**Background**
We are a young company that builds driving simulators for race teams and vehicle makers. Two teams wait for our first machines. We need a driving simulator motion platform with its single-seat cockpit: it moves the driver in all six directions while he drives. Screens and drive cabinet are separate. We plan ten machines a year and expect changes between the first ones, so parts must be obtainable in weeks.

**Goals**
- Payload in the cockpit: 400 kg.
- Surge and sway ±550 mm, yaw ±40° at the centre, and 450 mm of sway together with 30° of yaw.
- Heave ±75 mm, roll and pitch ±7°.
- 1.5 m/s in surge and sway.
- With full payload, 8 m/s² in surge and sway and 15 m/s² in heave.
- Steering feedback of 10 N m continuous, 450° each way.
- The driver must feel no knock when the motion reverses.
- On a stop or a power failure the cockpit brakes and stays where it is.

**Constraints**
- All moving and fixed parts stay inside a floor area of 6 m by 6 m, and below 1.9 m.
- The machine weighs at most 1,200 kg without payload.
- It stands on a concrete floor that may be drilled, indoors, in a room with an interlocked door.
- Supply is 400 V three-phase, with 24 V for control. The cockpit's cables arrive at the rear left.
- An emergency stop button for a 22 mm panel hole is within the driver's reach.
- Parts and bought items should cost no more than €120,000 a machine.
- Our workshop mills, turns, welds, prints, and cuts and folds sheet. Outside firms supply castings, mouldings, extrusions, forgings, coatings, circuit boards and standard drive parts.

The designer's answer:

**Long travel and quick travel are two problems**

1. *Two stages.* Surge and sway are long; heave and tilt are short. Six telescopic legs could do both. Leaning at 45°, they change by ±0.39 m in surge alone, and need about 1 m of stroke with yaw and heave. Such a leg is about 1.9 m long at mid-stroke. That puts the cockpit floor at 1.3 m and the hoop, 0.69 m higher, above the 1.9 m limit. So a floor stage gives surge, sway and yaw, and a low six-axis stage on it carries the cockpit.

2. *Load case.* I estimate 535 kg for the base with its drives and rockers, 90 kg for the cockpit and 75 kg for carriages and swivels. With 400 kg of payload, 1,100 kg moves, and 8 m/s² takes 8.8 kN. The overturning moment is about 5 kN m. It shifts 5/(1.5 × 0.8) = 4.2 kN at one support, more than the 3.4 kN resting there. Every guide and swivel must therefore also hold against lifting.

**Pushing a tonne across the floor**

3. *Three equal axes in a triangle.* In a stacked cross table, the lower axis pushes everything alone. Here three beams lie 800 mm from the centre at 60° to each other. Each carriage bears a crossed roller ring and two size 35 blocks, which hold a radial rail under the base. These joints are passive, and three identical axes make all floor motion.

4. *Belts.* A 32 mm ball screw with 32 mm lead would turn at 2,800 rpm for 1.5 m/s, but at 2.1 m length it whirls near 1,200 rpm. Linear motors would work, but the price aim rules them out. A 27 N m servo motor (85 N m peak) drives a 36-tooth pulley through a 4:1 gearbox: 85 × 4 × 0.95/0.0458 = 7.05 kN. Across the triangle the weakest direction gets 1.5 times that, 10.6 kN.

5. *Stroke and tension.* Sway of 450 mm with 30° of yaw asks 450 + 800 tan 30° = 912 mm of one carriage; the stroke is ±965 mm. At its end the short strand takes 93% of the drive's pull, about 6.5 kN. The pretension is the same 6.5 kN, so at peak pull it has no reserve against slack. Two draw screws at the return pulley set it.

**Lifting the cockpit without a knock**

6. *Rockers and fixed rods.* Six arms swing ±28° about upright axles and move six rods about 700 mm long. A gearbox at the pivot with 3 arc minutes of play would let the rod foot, 315 mm out, knock by 0.27 mm. Instead a belt runs from the arm's tip, 380 mm out, to a 24-tooth sprocket on the motor: 12.4:1 without gears. The motor's 65 N m peak gives 784 N m at the arm, and a quarter less at full swing. On the floor axes a gearbox is acceptable, as the same play moves the belt only 0.04 mm.

7. *Sprung idler.* The belt's path changes length as the arm swings. A die spring, pressed from 76 to 63 mm at 339 N/mm, puts 4.4 kN on the idler, or 2.2 kN in each strand. The motor pulls at most 65/0.0306 = 2.1 kN, so the slacker strand keeps under 0.1 kN, and a die spring may be 10% weak: each idler must be set by measured force. At full swing the longer path raises the 4.4 kN to 6.2 kN, and with the motor's pull over 8 kN bears on a motor bearing bought for 6.5 kN; a stronger bearing is needed.

8. *Springs carry the weight.* At mid-height the full payload asks about 210 N m of each rocker. A coil spring gives 175 N m, so the motor holds 35 N m of its rated 253 N m.

9. *Rods.* Bought carbon tubes of 48 mm have bonded aluminium inserts and M12 rod ends. The rod force peaks near 7 kN, against 19 kN for the rod end. As the load alternates, fatigue of rod ends and glue joints has yet to be worked out.

**A base that is frame and housing at once**

10. *Screwed aluminium plate.* A 6 mm bottom, 10 mm walls and an 8 mm deck form a closed triangle around three 15 mm spines, one above each radial rail. A welded frame would need its rail seats machined after distortion; a casting needs a pattern that ten a year and early changes do not repay. With the base centred, weight and overturning together bend a spine by up to (3.4 + 4.2) kN × 0.8 m = 6.1 kN m. Beside a 200 mm opening that is 22 kN in each 15 × 71 mm strip, or 21 MPa from bending. Off centre the lever grows to about 1.4 m; that case, with shear at the opening, remains to be calculated.

11. *Motors in the corners.* Two hang under each corner plate. Round ties between the cross webs set the pull of one belt against its neighbour's.

**A cockpit that rests on three points**

12. *Moulded tub, metal load path.* A carbon tub would be stiffer, but costs hand lay-up on every machine. I choose rotationally moulded nylon, 8 mm thick, which needs only a simple mould. Nylon is soft, so an aluminium bulkhead joins the two wing spars through the tub, and backing plates and large washers spread the other loads. A rear bracket and two wing tips hold the rods.

13. *Steering.* A direct-drive motor of 10 N m (28 N m peak) sits behind the dash. A slip ring earths the wheel, so no lead winds up.

**Making ten sets a year**

- Laser-cut 6061-T6: plates, walls, spines, webs, gussets, ribs. Edges are drilled and tapped.
- Laser-cut and folded: 5052-H32 for wing webs, spine splices, dash, cable arm and board hood; steel for guards and chain trays; stainless steel for tow arms.
- Milled: saddles, pulley blocks, rockers, clevises, forks, wing tips, rear bracket.
- Turned: shafts, axles, bearing caps, rod inserts, encoder stubs.
- Sawn: extruded beams, clamps, ties, blocks. Rail holes are drilled through one full-length jig to 0.6 mm, within the 1 mm that the rail's holes allow.
- Bought: motors, gearboxes, belts, pulleys, guides, bearings, springs (those that carry the weight are wound to order), encoders, seat, pedals, wheel.

**Building it up, and getting back in**

1. Build each ground axis on the bench; anchor the three, then add guards and cable trays.
2. Screw up the base, slide the swivels onto its rails, and lower it onto the saddles.
3. Stand the rockers in their housings, hook on the springs, fit the tensioners.
4. Fit the corner plates with their motors, lay the belts, close the deck.
5. Bolt the rods to the rockers, lower the fitted-out tub to mid-height, hold it there and bolt the rods to it.
6. Lay the cables. Energy chains serve the carriages; the cockpit's and rockers' cables lie in a slack loop at the rear left.

Slot covers lift off over the rockers once the rod is unbolted, and wall openings admit a hand.

**Check against the brief**

- Surge and sway: met, ±650 mm. With 30° of yaw: met, 912 of 965 mm.
- Yaw: met; 45° takes 800 mm of stroke.
- Heave: met; −174 to +90 mm, used about a point 20 mm below the assembly height.
- Roll and pitch: met, ±8°.
- Speed: met; the motor turns at 1,250 rpm, and with the 5:1 gearbox at 1,560 rpm, or 163 rad/s. There its 27 N m at 12 A ask 27 × 163/(√3 × 12) = 212 V, well below the supply's 400 V.
- Surge and sway acceleration: about 9 m/s² at the centre, but **missed** at the edge. Accelerating in sway from 550 mm forward of the centre, one belt must give nine tenths of the force, as more from the other two would turn the base, and about 7 m/s² remains. Before release the ground gearboxes must change from 4:1 to 5:1: with 8.8 kN a belt, and 0.05 t for a geared rotor of 5.7 kg and 80 mm, 8.8/(0.9 × 1.1 + 0.05) = 8.5 m/s². That is only 6% to spare on estimated masses, so the moving parts must be weighed, and the pretension, shafts, keys and bearings worked out for it.
- Heave acceleration: to be tested. At the lowest rated height, drives and springs lift with 6 × (588 + 235)/0.374 = 13.2 kN; less 4.8 kN of weight, that is about 16 m/s² with the rotors' inertia.
- Payload: met for the drives, which hold 400 kg within their rated torque up to 22° of swing; the nylon tub's strength and creep are to be worked out and tested.
- Steering: met; 10 N m continuous, and 450° each way set in the drive.
- Floor area: met, about 5.3 m with the floor cable covers. Height: met, 1.65 m at the top of the stroke. The anchors' pull in the concrete is to be worked out.
- Mass: about 1,000 kg by estimate; to be weighed.
- Knock at reversal: to be tested.
- Braking and holding: **missed**. All nine platform motors have brakes, but these act through the rocker and ground belts, which must both be replaced before anyone rides, as the weak spots below say. With the new belts in, braking and holding are to be tested.
- Supply and cable side: met; 400 V motors, 24 V brakes and encoders, cable arm at the rear left. Stop button: within reach in its 22 mm hole, 0.65 m ahead of the seat's back, but the turned wheel half covers it, so it must move.
- Price: not costed; the parts list must be priced against €120,000. Belts, screwed plate and the nylon tub serve it.
- Parts within weeks: not shown; suppliers must confirm it, first for the tub's mould.

Weak spots, all of them still open:
- The end buffers take only a slow run-on, so the safety controller must lower the speed near each end, to a limit worked out from their energy.
- Near +28° of swing a rocker motor can exceed its rated torque, for short times only, which the drives must limit.
- A rocker's brake acts through its belt, so a broken belt frees that arm. The seat must stay empty until two belts side by side replace it, each able to hold the arm alone at full payload and under the idler's whole 6.2 kN; their width is to be worked out, and may ask for wider sprockets and idlers.
- A ground belt is bought for 7.5 kN of pull, but with pretension its short strand can reach 13 kN; the supplier must confirm the cords. A break would leave the carriage with neither drive nor brake, so no one may ride before a belt for the full strand load is in, with the 5:1 gearbox 2 × 0.93 × 8.8 = 16.4 kN; a wider one would also widen pulleys and beams.

None of these changes is in the model yet: it still has the 4:1 ground gearboxes, a single belt on each rocker, the rocker motors' bearings for 6.5 kN, the stop button behind the wheel and the ground belts bought for 7.5 kN.

design.py (build123d, millimetres) builds the pieces and their assembly, and ends with product, the parts list, where each made piece names the folder of its shop programs. Part 1 of 5:

FILE: design.py
import functools
import math
from contextlib import contextmanager

from build123d import *

# Driving simulator motion platform: three belt axes on the floor carry a triangular base, whose six rockers
# and pushrods carry the cockpit. The driver faces +y. On a side of the base, u runs along the wall from its
# middle and v outward from the centre; at a corner, r runs outward and w across.
# All screws go in with thread locker. The machine has no guards of its own but those of the ground motors: it runs in an interlocked room.

# ---- Standard parts
PITCH = {3: 0.5, 4: 0.7, 5: 0.8, 6: 1, 8: 1.25, 10: 1.5, 12: 1.75, 20: 2.5}  # ISO coarse threads
CLEAR = {3: 3.4, 4: 4.5, 5: 5.5, 6: 6.6, 8: 9, 10: 11, 12: 13.5, 20: 22}  # ISO 273 medium
CORE = {3: 2.5, 4: 3.3, 5: 4.2, 6: 5, 8: 6.8, 10: 8.5, 12: 10.2, 20: 17.5}  # tap drills
HEAD = {3: (5.5, 2.5), 4: (7, 3), 5: (8.5, 4), 6: (10, 5), 8: (13, 6), 10: (16, 8), 12: (18, 10), 20: (30, 17)}  # ISO 4762: head, key
WASHER = {6: (6.4, 18, 1.6), 8: (8.4, 24, 2), 12: (13, 37, 3)}  # ISO 7093: bore, outside, thickness
SINK = {3: 6.5, 5: 10, 6: 11, 8: 15, 10: 18}  # counterbores
PULLEY_BEARING = (25, 36.6, 62, 17)  # 6305: bore, inner ring, outside, width
PIVOT_BEARING = (20, 28.6, 47, 14)  # 6204
HTD_8M = BELT_PITCH, BELT_BACK, BELT_LAND, BELT_TOOTH, TOOTH_ROOT, TOOTH_TIP = 8, 1.55, 0.69, 3.2, 5.2, 3  # ground and rocker belts; back and land from the pitch line
MOTOR_FLANGE, MOTOR_PILOT, MOTOR_PCD, MOTOR_SHAFT, MOTOR_SHAFT_L, MOTOR_EAR = 140, 130, 165, 32, 58, 15  # IEC F165
GROUND_TORQUE, ROCKER_TORQUE = (27, 85), (21, 65)  # N m of the motors, rated and at peak
MOTOR_HOLES = [(sx * MOTOR_PCD / 8 ** 0.5, sy * MOTOR_PCD / 8 ** 0.5) for sx in (1, -1) for sy in (1, -1)]
READER, READER_GAP = (40, 14, 11.2), 0.3  # linear read head: length, width, height; its gap to the tape
READER_HOLES = [(-14, 0), (14, 0)]
TAPE_W, TAPE_T = 10, 1.5
LUG_L, LUG_T, LUG_AXIS = 24, 1.5, 3  # DIN 46235, M5 for 6 mm2
TIGHT, LEAD_IN = 0.012, 0.6  # m5 seat of a bearing, m6 of a dowel; chamfer at a seat
SHIM_T = 1  # laminated shims, peeled to suit
DOWEL, SMALL_DOWEL = (10, 24), (6, 20)  # ISO 8734, in holes that are reamed H7
DIAMOND_HEAD = {DOWEL: 14, SMALL_DOWEL: 9}  # the second pin of each pair is relieved over this length

# ---- Ground axes: x along the beam toward its motor, y outward
GROUND_V, GROUND_STROKE = 800, 965
GROUT = 3  # shims and grout between the concrete and the feet, from which all heights count
FOOT = (160, 190, 20)
FOOT_X = (1230, 680, -200, -1020)
FOOT_ANCHORS = [(62, 78), (-62, -78)]
CLAMP_L, CLAMP_W, CLAMP_H, CLAMP_HOLES, CLAMP_Y = 64, 22, 20, (-18, 18), 67
CLAMP_HEEL, CLAMP_GAP = 4, 1  # a clamp stands on its heel, so that its screws draw its nose down in the groove
BEAM = 110
BEAM_Z = FOOT[2] + BEAM / 2
BEAM_TOP = FOOT[2] + BEAM
BEAM_FROM, BEAM_TO = -1110, 1350
BEAM_SLOT, BEAM_WALL, BEAM_BED, BEAM_PORT = 62, 4, 48, 44  # inside of the section
GROOVE_Z, GROOVE_W, GROOVE_DEEP = (32, 62), 8, 4
GUIDE = dict(w=23, h=22, waist=16.6, top=40, gap=5.5, body=48, length=84, along=35, across=35, hole=7)  # size 25
GUIDE_X = (-70, 70)
GUIDE_END = GROUND_STROKE + GUIDE_X[1] + GUIDE["length"] / 2
GUIDE_SCREWS = [60 * (i - 17.5) for i in range(36)]
BED_POSITION = 0.6  # zone of the holes for a rail's screws in beam or spine, each drilled through one jig of its full length
BUFFER, BUFFER_HOLES, BUFFER_GRIP = (28, 56, 26), (-14, 14), 13
BUFFER_X = GUIDE_END + BUFFER[0] / 2
BUFFER_SCREWS = [(x, y) for x in (-BUFFER_X, BUFFER_X) for y in BUFFER_HOLES]
END_L, END_AXIS, END_POCKET, END_DEEP, END_GRIP, END_BORE = 130, 70, 52, 29, 25, 46
END_BOLTS = [(x, y) for x in (-40, 40) for y in (-30, 30)]
END_DOWELS, END_POSITION = [(52, -47), (52, 47)], 0.02  # reamed in one set-up with the bearing's seat, they keep the drive head's halves in line
TAKE_UP, TAKE_UP_AT, TAKE_UP_DEEP, DRAW_Z = (-14, 2), -4, 20, END_DEEP + 10  # two screws draw the return pulley along its slots, to 6.5 kN in the belt
SLEEVE_PLAY = 0.4  # lets the return pulley slide between its blocks
DRIVE_X, IDLE_X = BEAM_TO + END_AXIS, BEAM_FROM - END_AXIS - TAKE_UP_AT
GROUND_TEETH, GROUND_BELT_W = 36, 50
GROUND_R = GROUND_TEETH * BELT_PITCH / (2 * math.pi)
SHAFT_D, SHAFT_IN, SHAFT_OUT, KEY, KEY_Z = 25, 48, 114, (8, 7, 50), (0, 85)  # DIN 6885 keys
GEAR_RATIO, GEAR_L, GEAR_BODY = 4, 200, 110
GROUND_MOTOR_L = 290
SADDLE_L, SADDLE_NECK, SADDLE_CHANNEL, SADDLE_FLOOR, SADDLE_FLANGE = 240, 59, 51, 106, 12
SADDLE_Z, SADDLE_TOP = BEAM_BED + GUIDE["top"], BEAM_TOP + 2 + SADDLE_FLANGE
SADDLE_GRIP, SADDLE_HOLE_Y = 8.5, 42
GRIP_L, GRIP_Z, BRIDGE_L, BRIDGE_T, BRIDGE_PAD = 130, 103, 60, 6, 116  # the belt's ends meet in the grip, eight teeth each
GRIP_TOP = BEAM_Z + GROUND_R - BELT_LAND
TABLE = (330, 190, 15)
TABLE_SCREWS = [(x, y) for x in (-102, 102) for y in (-SADDLE_HOLE_Y, SADDLE_HOLE_Y)]
TABLE_DOWELS = [(-85, -SADDLE_HOLE_Y), (85, SADDLE_HOLE_Y)]
TABLE_TOP, TABLE_RECESS, TABLE_BORE = SADDLE_TOP + TABLE[2], 2, 132
GROUND_READER = (143, -43)
RING = dict(bore=80, outside=165, width=22, pitch=124, inner=97, outer=148, holes=10, sink=5.4, turn=18)  # crossed rollers
RING_Z = TABLE_TOP - TABLE_RECESS
SWIVEL_Z, SWIVEL_T, SWIVEL_W, SWIVEL_Y, SWIVEL_BOSS, SWIVEL_GRIP = RING_Z + RING["width"], 27, 124, (-118, 162), 112, 10
GUARD_W, GUARD_H, GUARD_L, GUARD_Y, GUARD_FOOT, GUARD_T = 174, 158, 450, 255, 26, 2
GUARD_ANCHORS = (45, GUARD_L - 45)
STRIP_L, STRIP_LEG, STRIP_WALL = 40, 8, 1  # on the guard's edge, where the motor cable passes
TRAY_X, TRAY_Y, TRAY_SIDES, TRAY_LIP, TRAY_T = (-1380, 160), 185, (-27, 52), 22, 2
TRAY_ANCHORS = [(-1340, 39), (-620, 39)]  # beside the chain
CHAIN_W, CHAIN_H, CHAIN_LINK, CHAIN_LOOP, CHAIN_END, CHAIN_ANCHOR, CHAIN_FOOT = 50, 25, 40, -880, 60, 80, 2
HEAD_EARTH = (-20, 40)  # on the end of the drive head
TOW_W, TOW_T, TOW_LIP, TOW_FROM, TOW_SCREWS, TOW_TIE = 70, 2, 20, 62, [(122, 78), (152, 78)], (160, 104)
POST_V, DISC_D, DISC_T, DISC_PCD, POST_PCD = 765, 360, 25, 290, 132
POST = [(0, 0), (79, 0), (80, 1), (80, 17), (79, 18), (50, 18), (50, 107), (47, 110), (36, 110), (32, 106), (32, 35), (0, 35)]  # depth of the bore
COVER_L, COVER_W, COVER_H = 600, 150, 32

# ---- Base
RADIAL = dict(w=34, h=29, waist=25, top=48, gap=7.5, body=66, length=112, along=62, across=82, flange=100, lip=18)  # size 35 flanged
RADIAL_Y, RADIAL_R = (-58, 58), (34, 1660)
RADIAL_SCREWS = [87 + 80 * i for i in range(20)]
RAIL_STOP, RAIL_STOP_HOLES = (50, 40, 8), (-9, 9)
RADIAL_READER = (51, 139)
BOTTOM_Z, BOTTOM_T, BOTTOM_V, BOTTOM_R = SWIVEL_Z + SWIVEL_T + RADIAL["top"], 6, 855, 1652
FLOOR_Z = BOTTOM_Z + BOTTOM_T
WALL_H, WALL_T, WALL_V, WALL_SEAM, WALL_END = 342, 10, 823, 722, 1392
DECK_Z, DECK_T, DECK_V, DECK_CORNER, DECK_SEAM = FLOOR_Z + WALL_H, 8, 885, 55, 1110
DECK_TOP = DECK_Z + DECK_T
SEAM_GAP, SEAM_WAVE = 1, 16
OPENING_D, OPENING_U = 180, [316 + 271 * i for i in range(4)]
WALL_TOP_SCREWS = [70 + 140 * i for i in range(5)] + [765] + [860 + 160 * i for i in range(4)]
WALL_LOW_SCREWS = (70, 360, 660, 790, 1040, 1260)
WALL_COLUMN = (40, WALL_H / 2, WALL_H - 40)
JOINT_BAR, JOINT_U = (50, 12), 13
WEDGE_U, WEDGE_SCREW = (1318, 1366), 1338
WEDGE_HOLE = (1330, 797)
SPINE_T, SPINE_R = 15, (12, 1622)
SPINE_SCREWS = [90 + 120 * i for i in range(9)] + [1200, 1380, 1560]
SPINE_DOWELS = (1290, 1520)  # the inner one takes the pull of the belts on the corner plate
SPINE_OPENINGS = [(r, 200) for r in (190, 460, 860, 1230, 1480)]
CENTRE_T, CENTRE_BEND, CENTRE_R, CENTRE_AT = 6, 10, 70, 50  # three bent splices join the spines at the centre of the base
CENTRE_SCREWS = [WALL_H / 2 + 32 * (i - 4.5) for i in range(10)]  # from the two sides of a spine in turn
WEB_R, WEB_W, WEB_SCREWS = 1060, 326, (90, 170, 305)
CROSS_U, CROSS_V, CROSS_SCREWS = 130, 620, (650, 735, 785)
GUSSET_U, GUSSET_TOP, GUSSET_LOW, GUSSET_SCREWS, GUSSET_H = 50, 78, 26, (45, 165, 285), 330
TIE_D, TIE_BORE, TIE_L, TIE_AT, BLOCK, BLOCK_AT = 12, 12.05, 280, (58, 312), (40, 50), (30, 215)
HATCHES = [(334, 419, 110), (-67, 223, 100)]  # u, v, size: in the left deck plate only
ARM_U, ARM_Z, ARM_T, ARM_FLANGE = (1240, 1725), (322, 512), 3, 62
ARM_SCREWS = [(u, z) for u in (1262, 1292) for z in (362, 472)]
ARM_WINDOWS = [1340 + 82 * i for i in range(5)]
CLIP_U, CLIPS, CLIP_WALL, CLIP_FOOT = 1711, {50: 365, 25: 485}, 2.3, 2  # the sleeves' diameters and heights
LEDGE_U, LEDGE_V, TIE_MOUNT = (360, 590, 820), 842, (22, 20, 7)  # cable ties on the ledge of the bottom plate
BLOCK_EARTHS, DECK_EARTH = (-20, 20), (-60, -660)

# ---- Rocker drives: x from the pivot toward the wall
PIVOT_U, PIVOT_V, FOOT_R, BALL_Z = 534, 377, 315, 600
SWING = 28  # heave from -174 to +90; from 20 below this pose, +-75 of heave or +-8 degrees of roll or pitch
MOTOR_U, MOTOR_V, BELT_Z, BELT_ARM, ROCKER_BELT_W, SPROCKET_TEETH = 1012, 746, 533, 380, 30, 24
SPROCKET_R = SPROCKET_TEETH * BELT_PITCH / (2 * math.pi)
ROCKER_T, ROCKER_LOW, ROCKER_TOP, ROCKER_TIP, ROCKER_BORE, ROCKER_WEB = 50, 290, 566, 366, 25, 8
HOOK_X, HOOK_SEAT, HOOK_REACH, BUSH_L, BUSH_NECK = 130, 361, 38, 45, 22
ANCHOR, ANCHOR_V, ANCHOR_PIN, ANCHOR_SCREWS = (170, 50, 25), 480, 25, [(65, -13), (65, 13)]
WEIGHT_D, WEIGHT_WIRE, WEIGHT_COILS, WEIGHT_FREE = 70, 10, 31, 452  # its 175 N m on the rocker bear the cockpit and 330 kg of payload
WEIGHT_L = round(math.dist((ANCHOR_PIN, ANCHOR_V), (PIVOT_U, PIVOT_V + HOOK_X)) + BUSH_NECK + WEIGHT_WIRE + 0.3, 1)  # between the wires of its hooks
ROCKER_SHAPE = [(-30, ROCKER_LOW), (40, ROCKER_LOW), (88, HOOK_SEAT), (150, HOOK_SEAT), (ROCKER_TIP, 498), (ROCKER_TIP, ROCKER_TOP), (-30, ROCKER_TOP)]
ROCKER_POCKETS = [[(28, 318), (86, 400), (28, 535)], [(42, 546), (104, 400), (162, 400), (268, 466), (268, 492), (208, 492), (208, 546)]]
ROCKER_WINDOW = (222, 510, 556)  # the belt's ends meet in it
GUIDE_R, GUIDE_H, BELT_END = 25, 50, 258
GUIDE_AT = (BELT_ARM - BELT_BACK - GUIDE_R, ROCKER_T / 2 + BELT_LAND + BELT_BACK + GUIDE_R)
CLEVIS_T, CLEVIS_FROM, CLEVIS_W, CLEVIS_GAP, CHEEK, LUG_R = 14, 262, (92, 182), 30, (10, 16), 14
CLEVIS_SCREWS = [(x, y) for x in (276, FOOT_R) for y in (-14, 14)]
CLEVIS_DOWELS = [(276, 0), (354, 0)]
CAP_SPIGOT, CAP_PCD, CAP_FLANGE, CAP_SEAT, HOUSING_SPIGOT, HOUSING_PCD, HOUSING_SEAT = 56, 90, 9, 27, 25, 62, 6
CAP = [(24.5, -5), (27, -5), (CAP_SPIGOT / 2 - 0.02, -4), (CAP_SPIGOT / 2 - 0.02, 0), (52, 0), (52, 8), (51, 9), (38, 9), (38, 40), (37, 41), (35, 41), (35, 60), (30, 65), (0, 65), (0, 56), (20, 56), (20, CAP_SEAT), (23.5, CAP_SEAT), (23.5, -4)]
HOUSING = [(0, -5), (11.5, -5), (HOUSING_SPIGOT / 2 - 0.02, -4), (HOUSING_SPIGOT / 2 - 0.02, 0), (38, 0), (38, 22), (37, 23), (24.5, 23), (23.5, 22), (23.5, HOUSING_SEAT), (20, HOUSING_SEAT), (20, 3), (0, 3)]
SLOT_W, SLOT_ANGLE, LID_T = 100, 29, 3
LID_SHAPE, LID_R = [(66, 32), (335, 47), (432, 35)], 432  # radius and angle of each corner
LID_SCREWS = [(414, a) for a in (-30, -15, 0, 15, 30)] + [(r, s * a) for r, a in ((325, 43), (150, 28)) for s in (1, -1)]
STOP_R, STOP_D, STOP_L = 170, 50, 66
STOP_ANGLE = SWING + 2 + math.degrees(math.asin((ROCKER_T + STOP_D) / 2 / STOP_R))
MOUNT, MOUNT_Z, ROCKER_MOTOR_L, SPACER_T, SPACER_Y, SPACER_HOLES = (200, 136, 12), 500, 235, 20, 58, (-88, 88)
MOUNT_POSTS = [(x, y) for x in SPACER_HOLES for y in (-SPACER_Y, SPACER_Y)]
CAN = [(36, 0), (53, 0), (53, 5), (43, 5), (43, 82), (41, 84), (0, 84), (0, 78), (36, 78)]
CAN_PCD, SENSOR_HOLES, CAN_PORT, RING_SCREW = 96, [(-9, 25), (9, 25)], 14, (11, 0, 12.5)
FORK_W, FORK_GAP, FORK_ARM, FORK_BACK, FORK_NOSE = 44, 42, 14, (48, 78), 20
SPRING_D, SPRING_BORE, SPRING_L, SPRING_FREE = 50, 26, 63, 76  # ISO 10243 red: 4.4 kN on the idler, twice the motor's greatest pull
DRAW_D, DRAW_L, DRAW_THREAD, DRAW_HEAD, DRAW_NUT, DRAW_BORE = 20, 140, 52, 12.5, 10, 21  # ISO 4014; it also bears the belt's side pull, and rocks in the web's hole
SPRING_CAP_T, WEB_TIE_D, WEB_TIE_V = 8, 22, (MOTOR_V - 45, MOTOR_V + 45)
SPLITTER_AT = (1275, 0)

# ---- Pushrods and nodes
NODE_U, NODE_V, NODE_Z = 90, 730, 1140
ROD_L = math.dist((PIVOT_U, PIVOT_V + FOOT_R, BALL_Z), (NODE_U, NODE_V, NODE_Z))
TUBE_D, TUBE_BORE, TUBE_FROM, NUT_FROM, NUT_H = 48, 44, 62, 25, 6
BALL_D, PIN_BORE, EYE_D, EYE_W, STUD_L = 26, 12.1, 36, 10, 58
INSERT = [(6, 0), (14, 0), (15, 1), (15, 21), (24, 28), (24, 31), (21.85, 31), (21.85, 70), (21, 71), (17, 71), (17, 36), (6, 36)]  # 0.15 for the glue
NODE_MID, NODE_H, NODE_END, NODE_EAR, NODE_PLATE_T = 104, 76, 20, 16, 10
NODE_BORE = 13  # ISO 273 fine: the bolts clamp the balls between plate and block
NODE_BACK = NODE_V - CLEVIS_GAP / 2 - NODE_EAR
NODE_SCREWS = [(x, y) for x in (-22, 22) for y in (-22, 22)]
NODE_DOWELS = [(-38, 0), (38, 0)]

# ---- Cockpit
TUB_WALL, TUB_REAR, TUB_W, TUB_FLOOR, TUB_DECK, PEDAL_FLOOR = 8, -640, 275, 862, 1350, 884
# y; half width of floor, height of floor; half width, lower and upper crease; ledge; half width, height and radius of the top; lag of the inner skin
TUB_ROWS = [
    (TUB_REAR - 10, 205, TUB_FLOOR, TUB_W, 1035, 1262, 8, 264, 1464, 70, 0),
    (-450, 205, TUB_FLOOR, TUB_W, 1035, 1262, 16, 250, 1456, 70, 0),
    (-290, 205, TUB_FLOOR, TUB_W, 1030, 1262, 16, 248, 1450, 65, 0),
    (-230, 205, TUB_FLOOR, TUB_W, 1030, 1262, 16, 246, 1436, 60, -2),
    (-120, 205, TUB_FLOOR, TUB_W, 1028, 1264, 16, 240, TUB_DECK, 45, -2),
    (230, 185, TUB_FLOOR, TUB_W, 1025, 1266, 16, 218, TUB_DECK, 45, 0),
    (470, 160, PEDAL_FLOOR, TUB_W, 1025, 1266, 16, 196, TUB_DECK, 45, -1),
    (590, 148, PEDAL_FLOOR, 235, 1022, 1258, 16, 165, TUB_DECK - 2, 45, -2),
    (700, 139, PEDAL_FLOOR, 192, 1019, 1214, 13, 155, 1292, 35, -2),
    (755, 135, PEDAL_FLOOR, 179, 1018, 1202, 12, 152, 1277, 30, -1),
    (1040, 128, PEDAL_FLOOR, 166, 1018, 1200, 8, 152, 1266, 30, 0),
]
TUB_EDGE, LEDGE_H = 22, 28
TUB_KEEL = [(TUB_REAR, 1700), (TUB_REAR, 1082), (-490, 842), (745, 842), (838, 972), (1030, 970), (1030, 1700)]  # slopes under tail and chin
HOOP_REAR = [(200, 1400, 24), (200, 1452, 24), (120, 1470, 40), (90, 1552, 30)]
HOOP_SIDE = [(TUB_REAR, 1380), (-420, 1380), (-420, 1448, 30), (-484, 1462, 25), (-514, 1600), (TUB_REAR, 1600)]
COCKPIT = [(178, -435, 30), (178, -190, 150), (212, -70, 150), (205, 170, 150), (140, 300, 60)]  # x, y, radius of the opening
ARCH = [(118, 1282, 14), (100, 1400, 200), (52, 1486, 45)]
TUB_PORT = (150, -330, 44)  # cable port in the floor
BRACKET_SHAPE = [(52, -38), (110, -22), (250, -4), (252, 130), (215, 194), (55, 136)]
BRACKET_BOLTS = [(196, 168), (222, 143), (232, 108), (232, 20)]
BRACKET_POCKETS = [[(66, 118), (212, 118), (176, 160)], [(66, 104), (66, 48), (186, 104)], [(66, 30), (66, 2), (110, -6), (214, 8), (214, 100)]]
BRACKET_T, BRACKET_FLAT, BRACKET_SLOPE, BRACKET_SEAT, BRACKET_FLOOR = NODE_BACK + TUB_REAR, 55, 11, 15, 6
BRACKET_EARTH = (0, 22)  # x and z, on its lower edge
IMU, IMU_Y, IMU_HOLES = (104, 88, 46), 86, [(x, y) for x in (-36, 36) for y in (-26, 26)]
BOARD, BOARD_HOLES, STANDOFF_L = (100, 52, 1.6), [(x, y) for x in (-45, 45) for y in (-21, 21)], 10
HOOD_H, HOOD_T = 44, 2
MAST_X, MAST_Z, MAST, MAST_HOLES, MAST_STUB = -215, 1345, (62, 205, 10), [(-17, 20), (17, 20)], (22, 120, 180)
BACKING_W, BACKING_T = 30, 12
WING_T, WING_R, SKIN_T, WING_TIP, WING_LIP, WING_ROOT, WING_FOOT = 5, 7, 3, 548, 26, (1045, 1245), 36
WING_Y, WING_HEADING, LIP_SCREWS = -200, 54, 7  # the rear web: its root, and its angle to x
SPAR_Y, SPAR_T, SPAR_END, SPAR_SCREWS, SPAR_PINS = 400, 15, 566, (310, 380, 450, 520), (498, 554)  # the wing's front wall
WING_SLOPES, TIP_T, TIP_WEB, TIP_FROM, TIP_SCREWS, TIP_EARTH = (20, 32), 64, 10, 485, (508, 524, 540), (625, 255)
TIP_POCKET = [(505, 200), (560, 215), (600, 250), (556, 312), (505, 350)]
WING_BOLTS, RIB_Z, RIB_T, RIB_X, RIB_SCREWS = (20, 73, 127, 180), 1115, 10, (292, 478), (312, 349, 386, 423, 460)
FRAME_T, FRAME_IN, FRAME_FROM, FRAME_Z = 20, 220, 12, (891, 927)  # the bulkhead between the spars
SPLICE, SPLICE_SCREWS = (170, 30, 10), (32, 66)
SEAT_W, SEAT_BOLTS = 340, [(x, y) for x in (-110, 110) for y in (-130, 90)]
PEDAL_BOLTS = [(x, y) for x in (-80, 80) for y in (620, 700)]
DASH_Y, DASH_W, DASH_H, DASH_T, DASH_R, DASH_FLANGE, DASH_BOLTS = 330, 336, 137, 5, 8, 82, (95, 145)
STEER_Z, STEER_BODY, STEER_L, STEER_HOLES = 1272, 110, 190, [(x, y) for x in (-44, 44) for y in (-44, 44)]
STOP_BUTTON, DASH_EARTH, WHEEL_EARTH, WHEEL_BACK = (-145, 1285), -66, -58, 30  # the two lugs lie below the column
SLIP_D, SLIP_H, SLIP_HUB, SLIP_L, SLIP_EAR, SLIP_HOLES = 64, 16, 36, 25, 3.5, [(0, -38), (0, 38)]  # slip ring that earths the wheel
SLIP_SCREW = (-SLIP_HUB / 2, 0, (SLIP_H + SLIP_L) / 2)
STEER_LOCK = 450  # degrees each way, set in the drive
LOOM_D, LOOM_FOOT, LOOM_Y, LOOM_Z, LOOM_REAR = 14, 3, (-100, 200), 1085, (-10, 1170)  # ties inside the tub, on its flanks and its rear wall
PLUGS = {"Stop": -29.5, "Pedals": -11.5, "Cabinet": 18, "Sensor": 0}  # x on the board; that of the sensor is at the rear edge

X, Y, Z = Vector(1, 0, 0), Vector(0, 1, 0), Vector(0, 0, 1)
LOW = (Align.CENTER, Align.CENTER, Align.MIN)
HIGH = (Align.CENTER, Align.CENTER, Align.MAX)


# ---------------------------------------------------------------- helpers
def cos(angle):
    return math.cos(math.radians(angle))


def sin(angle):
    return math.sin(math.radians(angle))


def tan(angle):
    return math.tan(math.radians(angle))


def polar(radius, angle):
    return radius * cos(angle), radius * sin(angle)


def circle(diameter, count, start=0):
    return [polar(diameter / 2, start + 360 * i / count) for i in range(count)]


def to_corner(u, v):
    """(w, r) of a point on the half side next to that corner."""
    return v * cos(30) - u * sin(30), u * cos(30) + v * sin(30)


def to_side(w, r):
    """(u, v) of a point near a corner."""
    return r * cos(30) - w * sin(30), r * sin(30) + w * cos(30)


def both(points):
    return [(s * x, y) for x, y in points for s in (1, -1)]


def symmetric(half):
    """A closed outline from its right half."""
    return [*half, *[(-p[0], *p[1:]) for p in reversed(half)]]


def at(point, way=Z, across=None):
    """A place whose z points along way."""
    return Location(Plane(origin=Vector(point), x_dir=across, z_dir=way))


def level(points, z=0, way=Z):
    return [at((x, y, z), way) for x, y in points]


def drill(places, diameter, depth):
    with Locations(*places):
        Cylinder(diameter / 2, depth, align=HIGH, mode=Mode.SUBTRACT)


def tap(places, size, depth):
    """Blind tapped holes: the thread, and the core three pitches deeper."""
    drill(places, size, depth)
    drill(places, CORE[size], depth + 3 * PITCH[size])


def counterbore(places, size, sink, depth):
    drill(places, SINK[size], sink)
    drill(places, CLEAR[size], depth)


def ream(places, dowel, depth=None):
    """Dowel holes; a blind one has room under the dowel for the drill's point."""
    drill(places, dowel[0], depth or dowel[1] / 2 + 5)


def lead_in(places, diameter):
    with Locations(*places):
        Cone(diameter / 2, diameter / 2 + LEAD_IN, LEAD_IN, align=HIGH, mode=Mode.SUBTRACT)


def outline(points, radius=0, inset=0):
    """A polygon's face with rounded corners (a point may carry its own radius), shrunk by inset."""
    corners = [Vector(p[0], p[1]) for p in points]
    sense = math.copysign(1, sum(a.cross(b).Z for a, b in zip(corners, corners[1:] + corners[:1])))
    arcs = []
    for i, corner in enumerate(corners):
        into, out = (corner - corners[i - 1]).normalized(), (corners[(i + 1) % len(corners)] - corner).normalized()
        turn = math.atan2(into.cross(out).Z, into.dot(out)) * sense
        tip = corner + Z.cross(into + out).normalized() * sense * inset / math.cos(turn / 2)
        r = points[i][2] if len(points[i]) > 2 else radius
        r = r and r - math.copysign(inset, turn)
        run = r * math.tan(abs(turn) / 2)
        arcs.append((tip - into * run, into, tip + out * run) if r > 0 else (tip, None, tip))
    edges = []
    for (start, into, end), following in zip(arcs, arcs[1:] + arcs[:1]):
        edges += [Edge.make_tangent_arc(start, into, end)] if into else []
        edges.append(Edge.make_line(end, following[0]))
    face = Face(Wire(edges))
    return face if face.normal_at().Z > 0 else -face


def turned(profile):
    """A piece of revolution about z, from its half section (radius, z)."""
    with BuildPart() as piece:
        revolve(Plane.XZ * outline(profile), Axis.Z)
    return piece.part


def stepped(*steps, start=0, edge=LEAD_IN):
    """Half section of a solid shaft from (diameter, length) steps, with a lead-in at both ends."""
    points, z = [], start
    for diameter, length in steps:
        points += [(diameter / 2, z), (diameter / 2, z + length)]
        z += length
    (r0, z0), (r1, z1) = points[0], points[-1]
    return [(0, z0), (r0 - edge, z0), (r0, z0 + edge), *points[1:-1], (r1, z1 - edge), (r1 - edge, z1), (0, z1)]


def panel(corners, holes=(), windows=(), folds=()):
    """One flat of a bent sheet. holes: (x, y, diameter); folds: (a, b, angle, panel), the next flat lying left of a to b."""
    with BuildSketch() as flat:
        add(outline(corners))
        for x, y, diameter in holes:
            with Locations((x, y)):
                Circle(diameter / 2, mode=Mode.SUBTRACT)
        for window in windows:
            add(window, mode=Mode.SUBTRACT)
    return flat.sketch, list(folds)


def flange(length, width, holes=(), folds=(), corner=0):
    return panel([(0, 0), (length, 0), (length, width, corner), (0, width, corner)], holes, folds=folds)


def fold_edge(a, b):
    return Pos(*a) * Rot(0, 0, math.degrees(math.atan2(b[1] - a[1], b[0] - a[0])))


def fold_place(a, b, angle, thickness, radius):
    """Where the flat beyond a bend lies. A positive angle folds up."""
    centre = thickness + radius if angle > 0 else -radius
    return fold_edge(a, b) * Pos(0, 0, centre) * Rot(angle, 0, 0) * Pos(0, 0, -centre)


def folded(sheet, thickness, radius):
    """A bent sheet: its first flat stands on z = 0."""
    flat, folds = sheet
    with BuildPart() as piece:
        extrude(flat, thickness, dir=Z)
        for a, b, angle, beyond in folds:
            edge, centre = fold_edge(a, b), thickness + radius if angle > 0 else -radius
            section = Plane.XZ * outline([(0, 0), (math.dist(a, b), 0), (math.dist(a, b), thickness), (0, thickness)])
            add(Solid.revolve(section, abs(angle), Axis((0, 0, centre), X * angle)).moved(edge))
            add(folded(beyond, thickness, radius).moved(fold_place(a, b, angle, thickness, radius)))
    return piece.part


def belt_path(wheels):
    """The pitch line round wheels (x, y, radius; negative where it runs clockwise): start, heading, length, radius or 0."""
    runs = []
    for (x0, y0, r0), (x1, y1, r1) in zip(wheels, wheels[1:] + wheels[:1]):
        span = math.hypot(x1 - x0, y1 - y0)
        heading = math.atan2(y1 - y0, x1 - x0) - math.asin((r1 - r0) / span)
        runs.append(((x0 + r0 * math.sin(heading), y0 - r0 * math.cos(heading)), heading, math.sqrt(span ** 2 - (r1 - r0) ** 2), r1))
    path = []
    for i, ((x, y), heading, length, radius) in enumerate(runs):
        wrap = (runs[(i + 1) % len(runs)][1] - heading) * math.copysign(1, radius) % math.tau
        path += [((x, y), heading, length, 0), ((x + length * math.cos(heading), y + length * math.sin(heading)), heading, wrap * abs(radius), radius)]
    return path


def belt_point(path, s, left=0):
    """The point s along the pitch line, and so far to its left."""
    for (x, y), heading, length, radius in path:
        if s <= length + 1e-6:
            break
        s -= length
    if radius:
        x, y, heading = x - radius * math.sin(heading), y + radius * math.cos(heading), heading + s / radius
        return x + (radius - left) * math.sin(heading), y - (radius - left) * math.cos(heading)
    return x + s * math.cos(heading) - left * math.sin(heading), y + s * math.sin(heading) + left * math.cos(heading)


def belt(profile, path, width, clamped):
    """An open belt, drawn with its ends joined, and with teeth only on the wheels and in the clamped lengths (from, to)"""
    pitch, behind, land, height, root, tip = profile
    tooth = [(-root / 2, land), (-tip / 2, land + height), (tip / 2, land + height), (root / 2, land)]
    back, toothed, s = [], list(clamped), 0
    for _, _, length, radius in path:
        points = [belt_point(path, s + length * f, -behind) for f in (0, 0.5, 1)]
        back.append(Edge.make_three_point_arc(*points) if radius else Edge.make_line(points[0], points[2]))
        toothed += [(s - pitch, s + length + pitch)] if radius else []
        s += length
    middles = [(i + 0.5) * pitch for i in range(round(s / pitch))]
    teeth = [belt_point(path, m + step, left) for m in middles if any(a < m < b or a < m + s < b for a, b in toothed) for step, left in tooth]
    with BuildPart() as piece:
        extrude(Face(Wire(back), [Wire.make_polygon(teeth)]).moved(Pos(0, 0, -width / 2)), width, dir=Z)
    return piece.part


def toothed_wheel(profile, teeth, width, bore, hub, key=None):
    """A flanged pulley about z, with a groove on +x. hub: diameter, length; key: width, depth."""
    pitch, _, land, height, root, tip = profile
    radius = teeth * pitch / math.tau - land
    with BuildPart() as wheel:
        with BuildSketch():
            Circle(radius)
            with PolarLocations(radius, teeth):
                Polygon(*[(y, x) for x, y in symmetric([(tip / 2 + 0.2, -height - 0.2), (root / 2 + 0.3, 0.2)])][::-1], align=None, mode=Mode.SUBTRACT)
        extrude(amount=width / 2 + 1, both=True)
        with Locations((0, 0, width / 2 + 1.75), (0, 0, -width / 2 - 1.75)):
            Cylinder(radius + 4.5, 1.5)
        Cylinder(hub[0] / 2, hub[1])
        Cylinder(bore / 2, hub[1], mode=Mode.SUBTRACT)
        if key:
            Box(bore / 2 + key[1], key[0], hub[1], align=(Align.MIN, Align.CENTER, Align.CENTER), mode=Mode.SUBTRACT)
    return wheel.part


def idler_wheel(profile, teeth, width, bore):
    with BuildPart() as wheel:
        add(toothed_wheel(profile, teeth, width, bore + 10.06, (bore + 34, width + 6)))
        Cylinder(bore / 2 + 12.2, 24.1, mode=Mode.SUBTRACT)
    return wheel.part


def idler_sleeve(bore, length):
    """The fixed part of an idler, with the inner rings of its bearings."""
    half = [(bore / 2 + 0.02, length / 2), (bore / 2 + 5, length / 2), (bore / 2 + 5, 12), (bore / 2 + 12, 12)]
    return turned([*half, *((r, -z) for r, z in half[::-1])])


def rail_section(size, play=0):
    w, n, h = size["w"] / 2 + play, size["waist"] / 2 + play, size["h"]
    return Plane.YZ * outline(symmetric([(w, -play), (w, 0.45 * h), (n, 0.58 * h), (n, 0.68 * h), (w, 0.8 * h), (w, 0.95 * h + play), (w - 0.05 * h, h + play)]))


def guide_holes(size):
    return [(x * size["along"] / 2, y * size["across"] / 2) for x in (1, -1) for y in (1, -1)]


# ---------------------------------------------------------------- standard parts
def make_screw(size, length):  # ISO 4762
    head, key = HEAD[size]
    with BuildPart() as screw:
        Cylinder(head / 2, size, align=LOW)
        Cylinder(size / 2, length, align=HIGH)
        with BuildSketch(Plane.XY.offset(size)):
            RegularPolygon(key / 2, 6, major_radius=False)
        extrude(amount=-0.55 * size, mode=Mode.SUBTRACT)
    return screw.part


def make_draw_bolt():  # ISO 4014
    with BuildPart() as bolt:
        with BuildSketch():
            RegularPolygon(HEAD[DRAW_D][0] / 2, 6, major_radius=False)
        extrude(amount=DRAW_HEAD)
        Cylinder(DRAW_D / 2, DRAW_L, align=HIGH)
    return bolt.part


def make_nut(size, height):  # ISO 4032, ISO 4035
    with BuildPart() as nut:
        with BuildSketch():
            RegularPolygon(HEAD[size][0] / 2, 6, major_radius=False)
            Circle(size / 2, mode=Mode.SUBTRACT)
        extrude(amount=height)
    return nut.part


def make_dowel(dowel):
    return turned(stepped((dowel[0] + TIGHT, dowel[1]), start=-dowel[1] / 2))


def make_diamond_pin(dowel):
    """Its m6 shank is pressed in; its g6 head bears on two lands, at +y and -y."""
    diameter, length = dowel
    with BuildPart() as pin:
        add(make_dowel(dowel))
        with BuildSketch(Plane.XY.offset(length / 2)):
            Circle(diameter)
            add(outline(symmetric([(0.05 * diameter, -0.6 * diameter), (0.4 * diameter, 0), (0.05 * diameter, 0.6 * diameter)])) & Circle(diameter / 2 - 0.005, mode=Mode.PRIVATE), mode=Mode.SUBTRACT)
        extrude(amount=-DIAMOND_HEAD[dowel], mode=Mode.SUBTRACT)
    return pin.part


def make_set_screw():  # ISO 4026 M4 x 5
    with BuildPart() as screw:
        add(turned([(0, -5), (1.5, -5), (2, -4.5), (2, 0), (0, 0)]))
        with BuildSketch():
            RegularPolygon(1, 6, major_radius=False)
        extrude(amount=-2, mode=Mode.SUBTRACT)
    return screw.part


def make_washer(size):
    bore, outside, thickness = WASHER[size]
    return turned([(bore / 2, 0), (outside / 2, 0), (outside / 2, thickness), (bore / 2, thickness)])


def make_anchor(size, grip):  # sleeve anchor, down to the concrete
    with BuildPart() as anchor:
        Cylinder(size / 2, grip + GROUT, align=HIGH)
        Cylinder(size, size / 5, align=LOW)
        with BuildSketch():
            RegularPolygon(0.75 * size, 6, major_radius=False)
        extrude(amount=0.85 * size)
    return anchor.part


def race(radius, width):
    return [(radius, width / 2 - 2), (radius - 1.5, width / 2), (radius, width / 2 + 2)]


def make_inner_ring(bearing):
    bore, split, _, width = bearing
    return turned([(bore / 2, 0), (split / 2, 0), *race(split / 2, width), (split / 2, width), (bore / 2, width)])


def make_outer_ring(bearing):
    _, split, outside, width = bearing
    inner, lip = split / 2 + 0.03, outside / 2 - 4
    return turned([(inner, 0.3), (lip, 0.3), (lip, 0), (outside / 2, 0), (outside / 2, width), (lip, width), (lip, width - 0.3), (inner, width - 0.3), *race(inner, width)[::-1]])


def make_servo_stator(length, sockets):
    """Flange face on z = 0, shaft along +z. sockets: on the "end" or on the "side"."""
    with BuildPart() as stator:
        with BuildSketch():
            RectangleRounded(MOTOR_FLANGE, MOTOR_FLANGE, 8)
        extrude(amount=-MOTOR_EAR)
        with BuildSketch():
            Rectangle(MOTOR_FLANGE - 4, MOTOR_FLANGE - 4)
            with Locations(*MOTOR_HOLES):
                RectangleRounded(28, 28, 10, mode=Mode.SUBTRACT)
        extrude(amount=55 - length)
        with BuildSketch():
            RectangleRounded(104, 104, 22)  # brake and encoder
        extrude(amount=-length)
        Cylinder(MOTOR_PILOT / 2 - 0.02, 3.5, align=LOW)
        with Locations(at((52, 0, 30 - length), X) if sockets == "side" else at((0, 0, -length), -Z)):
            Cylinder(14, 22, align=LOW)  # M23 hybrid socket
        drill(level(MOTOR_HOLES), CLEAR[10], MOTOR_EAR)
        drill([at((0, 0, 3.5))], 40.1, length - 20)
        drill([at((0, 0, -25))], 81, length - 95)
    return stator.part


def make_servo_rotor(length):
    with BuildPart() as rotor:
        add(turned(stepped((40, 46.1), (80, length - 95.2), (40, 33.1), (MOTOR_SHAFT, MOTOR_SHAFT_L - 8), start=24 - length)))
        with BuildSketch(Plane.YZ):
            with Locations((0, 33)):
                SlotOverall(36, 10, rotation=90)
        extrude(amount=MOTOR_SHAFT / 2 + 3)
        drill([at((0, 0, MOTOR_SHAFT_L))], 12, 24)
    return rotor.part


def make_read_head():
    """Mounting face on z = 0, sensing face on top."""
    with BuildPart() as head:
        Box(*READER, align=LOW)
        counterbore(level(READER_HOLES, READER[2]), 3, 4.2, READER[2])
    return head.part


def make_reader_shim():
    with BuildPart() as shim:
        Box(*READER[:2], SHIM_T, align=LOW)
        drill(level(READER_HOLES, SHIM_T), CLEAR[3], SHIM_T)
    return shim.part


def make_earth_lug():
    """Its lead leaves along +x."""
    with BuildPart() as lug:
        with BuildSketch():
            SlotCenterPoint((4, 0), (8, 0), 8.5)
            Circle(2.65, mode=Mode.SUBTRACT)
        extrude(amount=LUG_T)
        with Locations(at((9, 0, LUG_AXIS), X)):
            Cylinder(LUG_AXIS - 0.25, LUG_L - 9, align=LOW)
    return lug.part


def make_p_clip(diameter):
    """Its screw on z, the sleeve along y."""
    centre = (clip_reach(diameter), diameter / 2 + CLIP_WALL)
    with BuildPart() as clip:
        with BuildSketch(Plane.XZ):
            add(outline([(-7, 0), (centre[0], 0), (centre[0], CLIP_FOOT), (-7, CLIP_FOOT)]))
            with Locations(centre):
                Circle(centre[1] - 0.1)
                Circle(diameter / 2, mode=Mode.SUBTRACT)
        extrude(amount=7.5, both=True)
        drill([at((0, 0, CLIP_FOOT))], 6.4, CLIP_FOOT)
    return clip.part


def clip_reach(diameter):
    return diameter / 2 + 9


def make_cable_tie(height):
    """Closed round a bundle so high, on its screwed mount; x along the wall, y outward."""
    half, top = LEDGE_V - WALL_V - WALL_T / 2 - 0.2, TIE_MOUNT[2] + height
    with BuildPart() as tie:
        Box(*TIE_MOUNT, align=LOW)
        counterbore([at((0, 0, TIE_MOUNT[2]))], 5, TIE_MOUNT[2] - 2, TIE_MOUNT[2])
        loop = [(-half, TIE_MOUNT[2] - 1.2), (half + 6, TIE_MOUNT[2] - 1.2), (half + 6, top + 1.2), (-half, top + 1.2)]
        extrude(Plane.YZ.offset(5.6) * (outline(loop, 7) - outline(loop, 7, 1.2)), 4.8, dir=X)
    return tie.part


def make_bonded_tie():
    """Its cables along x."""
    with BuildPart() as tie:
        Box(19, 19, LOOM_FOOT, align=LOW)
        with BuildSketch(Plane.YZ):
            with Locations((0, LOOM_FOOT + LOOM_D / 2 + 0.2)):
                Circle(LOOM_D / 2 + 1.2)
                Circle(LOOM_D / 2, mode=Mode.SUBTRACT)
        extrude(amount=2.4, both=True)
    return tie.part


def make_tape(length):
    with BuildPart() as tape:
        Box(length, TAPE_W, TAPE_T, align=LOW)
    return tape.part


# ---------------------------------------------------------------- ground axes
def beam_section():
    """Across the beam, about its axis: the guide's channel, the belt's return and two side chambers."""
    half, bed = BEAM / 2, BEAM_BED - BEAM_Z
    with BuildSketch() as section:
        RectangleRounded(BEAM, BEAM, 3)
        with Locations((0, bed)):
            Rectangle(BEAM_SLOT, BEAM, align=(Align.CENTER, Align.MIN), mode=Mode.SUBTRACT)
        with Locations((0, 1.5 - GROUND_R)):
            RectangleRounded(GROUND_BELT_W + 8, 11, 2, mode=Mode.SUBTRACT)
        with Locations(*both([((BEAM_SLOT / 2 + half - GROOVE_DEEP) / 2, 1)])):
            RectangleRounded(half - GROOVE_DEEP - BEAM_SLOT / 2 - 2 * BEAM_WALL, 68, 3, mode=Mode.SUBTRACT)
        with Locations(*both([(half, z + GROOVE_W / 2 - BEAM_Z) for z in GROOVE_Z])):
            Rectangle(2 * GROOVE_DEEP, GROOVE_W, mode=Mode.SUBTRACT)
    return section.sketch


def make_ground_beam():
    ports = both([(BEAM_PORT, BEAM_PORT), (BEAM_PORT, -BEAM_PORT)])
    with BuildPart() as beam:
        extrude(Plane.YZ.offset(BEAM_FROM) * beam_section(), BEAM_TO - BEAM_FROM, dir=X)
        tap([at((x, y, z), X * way) for x, way in ((BEAM_FROM, -1), (BEAM_TO, 1)) for y, z in ports], 8, 23)
        drill(level([(x, 0) for x in GUIDE_SCREWS], BEAM_BED - BEAM_Z), 6, 14)
        drill(level(BUFFER_SCREWS, BEAM_BED - BEAM_Z), 8, 14)
    return beam.part


def make_beam_foot():
    with BuildPart() as foot:
        with BuildSketch():
            RectangleRounded(*FOOT[:2], 6)
        extrude(amount=FOOT[2])
        drill(level(FOOT_ANCHORS, FOOT[2]), CLEAR[12], FOOT[2])
        drill(level([(x, s * CLAMP_Y) for x in CLAMP_HOLES for s in (1, -1)], FOOT[2]), 8, FOOT[2])
    return foot.part


def clamp_section():
    side, nose = BEAM / 2 + 0.4 - CLAMP_Y, GROOVE_Z[0] - FOOT[2]
    heel = side + CLAMP_W - CLAMP_HEEL
    return outline([(side, CLAMP_GAP), (heel, CLAMP_GAP), (heel, 0), (side + CLAMP_W, 0), (side + CLAMP_W, CLAMP_H - 1), (side - GROOVE_DEEP, CLAMP_H - 1), (side - GROOVE_DEEP, nose), (side, nose)])


def make_beam_clamp():
    with BuildPart() as clamp:
        extrude(Plane.YZ * clamp_section(), CLAMP_L / 2, both=True)
        drill(level([(x, 0) for x in CLAMP_HOLES], CLAMP_H), CLEAR[8], CLAMP_H)
    return clamp.part


def make_ground_rail():
    with BuildPart() as rail:
        extrude(rail_section(GUIDE), GUIDE_END, both=True)
        seats = level([(x, 0) for x in GUIDE_SCREWS], GUIDE["h"])
        drill(seats, SINK[6], 9)
        drill(seats, GUIDE["hole"], GUIDE["h"])
    return rail.part


def make_ground_block():
    with BuildPart() as block:
        with Locations((0, 0, GUIDE["gap"])):
            Box(58, GUIDE["body"], GUIDE["top"] - GUIDE["gap"], align=LOW)
            Box(GUIDE["length"], GUIDE["body"] - 2, GUIDE["top"] - GUIDE["gap"] - 2, align=LOW)  # end caps with wipers
        extrude(rail_section(GUIDE, 0.05), GUIDE["length"], both=True, mode=Mode.SUBTRACT)
        drill(level(guide_holes(GUIDE), GUIDE["top"]), 6, 8)
    return block.part


def make_end_buffer():
    with BuildPart() as buffer:
        Box(*BUFFER, align=LOW)
        counterbore(level([(0, y) for y in BUFFER_HOLES], BUFFER[2]), 8, BUFFER[2] - BUFFER_GRIP, BUFFER[2])
    return buffer.part


def head_half():
    """Half of a pulley housing: the parting on z = 0, the pulley's axis on z, the beam toward -x."""
    with BuildPart() as block:
        extrude(outline([(-END_AXIS, -BEAM / 2, 0), (END_L - END_AXIS, -BEAM / 2), (END_L - END_AXIS, BEAM / 2), (-END_AXIS, BEAM / 2, 0)], 4), BEAM / 2)
        extrude(outline([(-END_L, -END_POCKET, 0), (END_POCKET, -END_POCKET), (END_POCKET, END_POCKET), (-END_L, END_POCKET, 0)], 22), END_DEEP, mode=Mode.SUBTRACT)
        counterbore([at((END_L - END_AXIS, y, BEAM_PORT), X) for y in (BEAM_PORT, -BEAM_PORT)], 8, END_L - END_GRIP, END_L)
    return block.part


def make_drive_block():
    bore, width = PULLEY_BEARING[2:]
    with BuildPart() as block:
        add(head_half())
        floor = [at((0, 0, END_DEEP), -Z)]
        drill(floor, bore, width)
        drill(floor, END_BORE, BEAM)
        lead_in(floor, bore)
        counterbore(level(END_BOLTS, END_DEEP, -Z), 8, 9, BEAM)
        ream(level(END_DOWELS, 0, -Z), SMALL_DOWEL)
        tap([at((END_L - END_AXIS, *HEAD_EARTH), X)], 5, 10)
    return block.part


def make_return_block():
    with BuildPart() as block:
        add(head_half())
        with BuildSketch(Plane.XY.offset(END_DEEP)):
            with Locations((sum(TAKE_UP) / 2, 0)):
                SlotCenterToCenter(TAKE_UP[1] - TAKE_UP[0], SHAFT_D + 0.2)
        extrude(amount=TAKE_UP_DEEP, mode=Mode.SUBTRACT)
        counterbore([at((END_L - END_AXIS, 0, DRAW_Z), X)], 10, 10, END_L - END_AXIS)
    return block.part


SEAT_R, PLUG_R = (SHAFT_D + TIGHT) / 2, SHAFT_D / 2 - 0.01  # in the bearings, and in the gearbox
DRIVE_SHAFT = [(0, -SHAFT_IN), (SEAT_R - 1, -SHAFT_IN), (SEAT_R, 1 - SHAFT_IN), (SEAT_R, SHAFT_IN), (PLUG_R, SHAFT_IN + 2), (PLUG_R, SHAFT_OUT - 1), (PLUG_R - 1, SHAFT_OUT), (0, SHAFT_OUT)]
RETURN_SHAFT = stepped((SHAFT_D, 2 * (END_DEEP + TAKE_UP_DEEP) - 1), start=0.5 - END_DEEP - TAKE_UP_DEEP, edge=1)


def make_drive_shaft():
    with BuildPart() as shaft:
        add(turned(DRIVE_SHAFT))
        with BuildSketch(Plane.YZ.offset(SHAFT_D / 2 - 4)):
            with Locations(*[(0, z) for z in KEY_Z]):
                SlotOverall(KEY[2], KEY[0], rotation=90)
        extrude(amount=KEY[1], mode=Mode.SUBTRACT)
    return shaft.part


def make_return_shaft():
    with BuildPart() as shaft:
        add(turned(RETURN_SHAFT))
        drill([at((SHAFT_D, 0, z), X) for z in (DRAW_Z, -DRAW_Z)], 10, 2 * SHAFT_D)
    return shaft.part


def make_return_wheel():
    return idler_wheel(HTD_8M, GROUND_TEETH, GROUND_BELT_W, SHAFT_D)


def make_return_sleeve():
    return idler_sleeve(SHAFT_D, 2 * END_DEEP - SLEEVE_PLAY)


def make_key():
    with BuildPart() as key:
        with BuildSketch(Plane.YZ):
            SlotOverall(KEY[2], KEY[0], rotation=90)
        extrude(amount=KEY[1])
    return key.part


def make_drive_pulley():
    return toothed_wheel(HTD_8M, GROUND_TEETH, GROUND_BELT_W, SHAFT_D, (32, 2 * END_DEEP), (KEY[0], 3.3))


def make_shaft_cap():
    plug = END_BORE / 2
    return turned([(plug - 3, -9), (plug - 0.5, -9), (plug + 0.3, -6), (plug, -4), (plug, 0), (plug + 3, 0), (plug + 3, 2), (15, 3), (12, 16.5), (0, 16.5), (0, 14), (10, 14), (13, 0), (plug - 3, 0)])


def make_ground_belt():
    path = belt_path([(IDLE_X, 0, GROUND_R), (DRIVE_X, 0, GROUND_R)])
    grip = path[0][2] + path[1][2] + DRIVE_X
    return belt(HTD_8M, path, GROUND_BELT_W, [(grip - GRIP_L, grip + GRIP_L)])


def make_gearbox_housing():
    """Output face on z = 0, motor face on top."""
    with BuildPart() as housing:
        with BuildSketch():
            RectangleRounded(GEAR_BODY, GEAR_BODY - 6, 10)
        extrude(amount=70)
        Cylinder(GEAR_BODY / 2 - 4, GEAR_L, align=LOW)
        with BuildSketch(Plane.XY.offset(GEAR_L)):
            RectangleRounded(GEAR_BODY, GEAR_BODY, 10)
        extrude(amount=-95)
        with BuildSketch(Plane.XY.offset(GEAR_L)):
            RectangleRounded(MOTOR_FLANGE, MOTOR_FLANGE, 8)
        extrude(amount=-22)
        Cylinder(END_BORE / 2 - 0.02, 3, align=HIGH)
        drill([at((0, 0, GEAR_L))], MOTOR_PILOT, 4)
        drill([at((0, 0, GEAR_L))], 42.1, GEAR_L + 3)
        drill([at((0, 0, 128))], 84.5, 61)
        drill(level(END_BOLTS, 0, -Z), 8, 18)
        drill(level(MOTOR_HOLES, GEAR_L), 10, 22)
    return housing.part


def make_gearbox_output():  # planet carrier with its hollow shaft
    with BuildPart() as output:
        add(turned([(SHAFT_D / 2, 0), (21, 0), (21, 67.1), (42, 67.1), (42, 110), (0, 110), (0, 60), (SHAFT_D / 2, 60)]))
        Box(SHAFT_D / 2 + 3.3, KEY[0], 60, align=(Align.MIN, Align.CENTER, Align.MIN), mode=Mode.SUBTRACT)
    return output.part


def make_gearbox_input():  # sun shaft with its hub
    with BuildPart() as sun:
        add(turned([(0, 110.1), (40, 110.1), (40, 127.9), (21, 127.9), (21, GEAR_L - 8), (MOTOR_SHAFT / 2, GEAR_L - 8), (MOTOR_SHAFT / 2, 140), (0, 140)]))
        with Locations((0, 0, 140)):
            Box(MOTOR_SHAFT / 2 + 3.3, 10, 60, align=(Align.MIN, Align.CENTER, Align.MIN), mode=Mode.SUBTRACT)
    return sun.part

SADDLE_SCREWS = [(x + dx, y) for x in GUIDE_X for dx, y in guide_holes(GUIDE)]


def make_saddle():
    """Underside on z = 0. The belt runs through its channel."""
    top, floor = SADDLE_TOP - SADDLE_Z, SADDLE_FLOOR - SADDLE_Z
    with BuildPart() as saddle:
        Box(SADDLE_L, SADDLE_NECK, top, align=LOW)
        with Locations((0, 0, top)):
            Box(SADDLE_L, BEAM, SADDLE_FLANGE, align=HIGH)
            Box(SADDLE_L, SADDLE_CHANNEL, top - floor, align=HIGH, mode=Mode.SUBTRACT)
        with BuildSketch(Plane.XY.offset(floor)):
            RectangleRounded(GRIP_L + 0.1, SADDLE_CHANNEL, 8.5)
        extrude(amount=GRIP_Z - SADDLE_FLOOR, mode=Mode.SUBTRACT)
        counterbore(level(SADDLE_SCREWS, floor), 6, floor - SADDLE_GRIP, floor)
        ream(level(TABLE_DOWELS, top), DOWEL, SADDLE_FLANGE)
        drill(level(TABLE_SCREWS, top), 8, SADDLE_FLANGE)
        drill(level([(0, SADDLE_HOLE_Y), (0, -SADDLE_HOLE_Y)], top), 6, SADDLE_FLANGE)
    return saddle.part


def make_belt_grip():
    """A toothed clamp plate, milled to the saddle's pocket, whose ends take the belt's pull; the belt's land lies on z = 0."""
    with BuildPart() as grip:
        with BuildSketch():
            RectangleRounded(GRIP_L, SADDLE_CHANNEL - 0.2, 9)
        extrude(amount=GRIP_Z - GRIP_TOP)
        with GridLocations(BELT_PITCH, 0, GRIP_L // BELT_PITCH, 1):
            Box(TOOTH_ROOT + 0.1, SADDLE_CHANNEL, BELT_TOOTH + 0.2, align=HIGH, mode=Mode.SUBTRACT)
    return grip.part


def make_belt_bridge():
    """Presses the belt into the grip; its ears lie on the saddle, at z = 0."""
    with BuildPart() as bridge:
        half = [(BRIDGE_PAD / 2 + 1, SADDLE_CHANNEL / 2), (BRIDGE_L / 2, SADDLE_HOLE_Y + 10)]
        extrude(outline(symmetric([(x, -y) for x, y in half[::-1]] + half), 3), BRIDGE_T)
        Box(BRIDGE_PAD, SADDLE_CHANNEL - 2, SADDLE_TOP - (BEAM_Z + GROUND_R + BELT_BACK), align=HIGH)
        drill(level([(0, SADDLE_HOLE_Y), (0, -SADDLE_HOLE_Y)], BRIDGE_T), CLEAR[6], BRIDGE_T)
    return bridge.part


def make_carriage_table():
    with BuildPart() as table:
        with BuildSketch():
            RectangleRounded(*TABLE[:2], 12)
        extrude(amount=TABLE[2])
        drill([at((0, 0, TABLE[2]))], RING["outside"] + 0.04, TABLE_RECESS)
        lead_in([at((0, 0, TABLE[2]))], RING["outside"] + 0.04)
        drill([at((0, 0, TABLE[2]))], TABLE_BORE, TABLE[2])
        drill(level(circle(RING["outer"], RING["holes"]) + TOW_SCREWS, TABLE[2]), 5, TABLE[2])
        drill(level(TABLE_SCREWS, TABLE[2]), CLEAR[8], TABLE[2])
        ream(level(TABLE_DOWELS, TABLE[2]), DOWEL, TABLE[2])
        tap(level([(GROUND_READER[0] + x, GROUND_READER[1]) for x, _ in READER_HOLES], 0, -Z), 3, 10)
    return table.part


def make_swivel_outer_ring():
    track, middle = RING["pitch"] / 2 + 0.05, RING["width"] / 2
    with BuildPart() as ring:
        add(turned([(track, 0), (RING["outside"] / 2, 0), (RING["outside"] / 2, 2 * middle), (track, 2 * middle), (track, middle + 6), (track + 6, middle), (track, middle - 6)]))
        counterbore(level(circle(RING["outer"], RING["holes"]), RING["width"]), 5, RING["sink"], RING["width"])
    return ring.part


def make_swivel_inner_ring():
    track, middle = RING["pitch"] / 2 - 0.05, RING["width"] / 2
    with BuildPart() as ring:
        add(turned([(RING["bore"] / 2, 0), (track, 0), (track, middle - 6), (track + 6, middle), (track, middle + 6), (track, 2 * middle), (RING["bore"] / 2, 2 * middle)]))
        drill(level(circle(RING["inner"], RING["holes"], RING["turn"]), RING["width"]), 5, RING["width"])
    return ring.part


SWIVEL_BLOCK_HOLES = [(x, y + dy) for y in RADIAL_Y for dy, x in guide_holes(RADIAL)]
RADIAL_READER_HOLES = [(RADIAL_READER[0], RADIAL_READER[1] + x) for x, _ in READER_HOLES]


def make_swivel_plate():
    """Its boss bears on the inner ring at z = 0."""
    with BuildPart() as plate:
        extrude(Pos(0, 0, 3) * outline(symmetric([(SWIVEL_W / 2, y) for y in SWIVEL_Y]), 8), SWIVEL_T - 3)
        Cylinder(SWIVEL_BOSS / 2, 3, align=LOW)
        Cylinder(RING["bore"] / 2 - 0.02, 5, align=HIGH)
        counterbore(level(circle(RING["inner"], RING["holes"], RING["turn"]), SWIVEL_T), 5, SWIVEL_T - SWIVEL_GRIP, SWIVEL_T)
        tap(level(SWIVEL_BLOCK_HOLES, SWIVEL_T), 8, 15)
        tap(level(RADIAL_READER_HOLES, SWIVEL_T), 3, 10)
    return plate.part


RISER_W, RISER_H = 15, RADIAL["top"] - TAPE_T - READER_GAP - READER[2] - SHIM_T


def make_reader_riser():
    with BuildPart() as riser:
        Box(READER[0], RISER_W, RISER_H, align=LOW)
        drill(level(READER_HOLES, RISER_H), CLEAR[3], RISER_H)
    return riser.part


def guard_sheet():
    """The top, from x = 0 at the open end, with sides, feet and end folded from it."""
    half, drop = GUARD_W / 2 - 2 * GUARD_T, GUARD_H - 4 * GUARD_T
    foot = flange(GUARD_L, GUARD_FOOT, [(x, GUARD_FOOT / 2 + 2, CLEAR[8]) for x in GUARD_ANCHORS], corner=5)
    side = flange(GUARD_L, drop, folds=[((0, drop), (GUARD_L, drop), 90, foot)])
    folds = [((0, half), (GUARD_L, half), -90, side), ((GUARD_L, -half), (0, -half), -90, side), ((GUARD_L, half), (GUARD_L, -half), -90, flange(2 * half, drop))]
    return panel([(0, -half), (GUARD_L, -half), (GUARD_L, half), (0, half)], folds=folds)


def make_motor_guard():
    return folded(guard_sheet(), GUARD_T, GUARD_T)


def make_edge_strip():
    """Along z; the sheet's edge lies on x = 0."""
    with BuildPart() as strip:
        with BuildSketch():
            with Locations((-2 * STRIP_WALL, 0)):
                RectangleRounded(STRIP_LEG + 2 * STRIP_WALL, GUARD_T + 2 * STRIP_WALL, 0.8 * STRIP_WALL, align=(Align.MIN, Align.CENTER))
            Rectangle(STRIP_LEG, GUARD_T, align=(Align.MIN, Align.CENTER), mode=Mode.SUBTRACT)
        extrude(amount=STRIP_L)
    return strip.part


def tray_sheet():
    (x0, x1), (y0, y1) = TRAY_X, TRAY_SIDES
    lip, holes = flange(x1 - x0, TRAY_LIP, corner=4), [(x, y, CLEAR[8]) for x, y in (*TRAY_ANCHORS, (CHAIN_ANCHOR, 0))]
    return panel([(x0, y0), (x1, y0), (x1, y1), (x0, y1)], holes, folds=[((x0, y1), (x1, y1), 90, lip), ((x1, y0), (x0, y0), 90, lip)])


def make_chain_tray():
    return folded(tray_sheet(), TRAY_T, TRAY_T)


TOW_X = (TOW_SCREWS[0][0] + TOW_SCREWS[1][0]) / 2
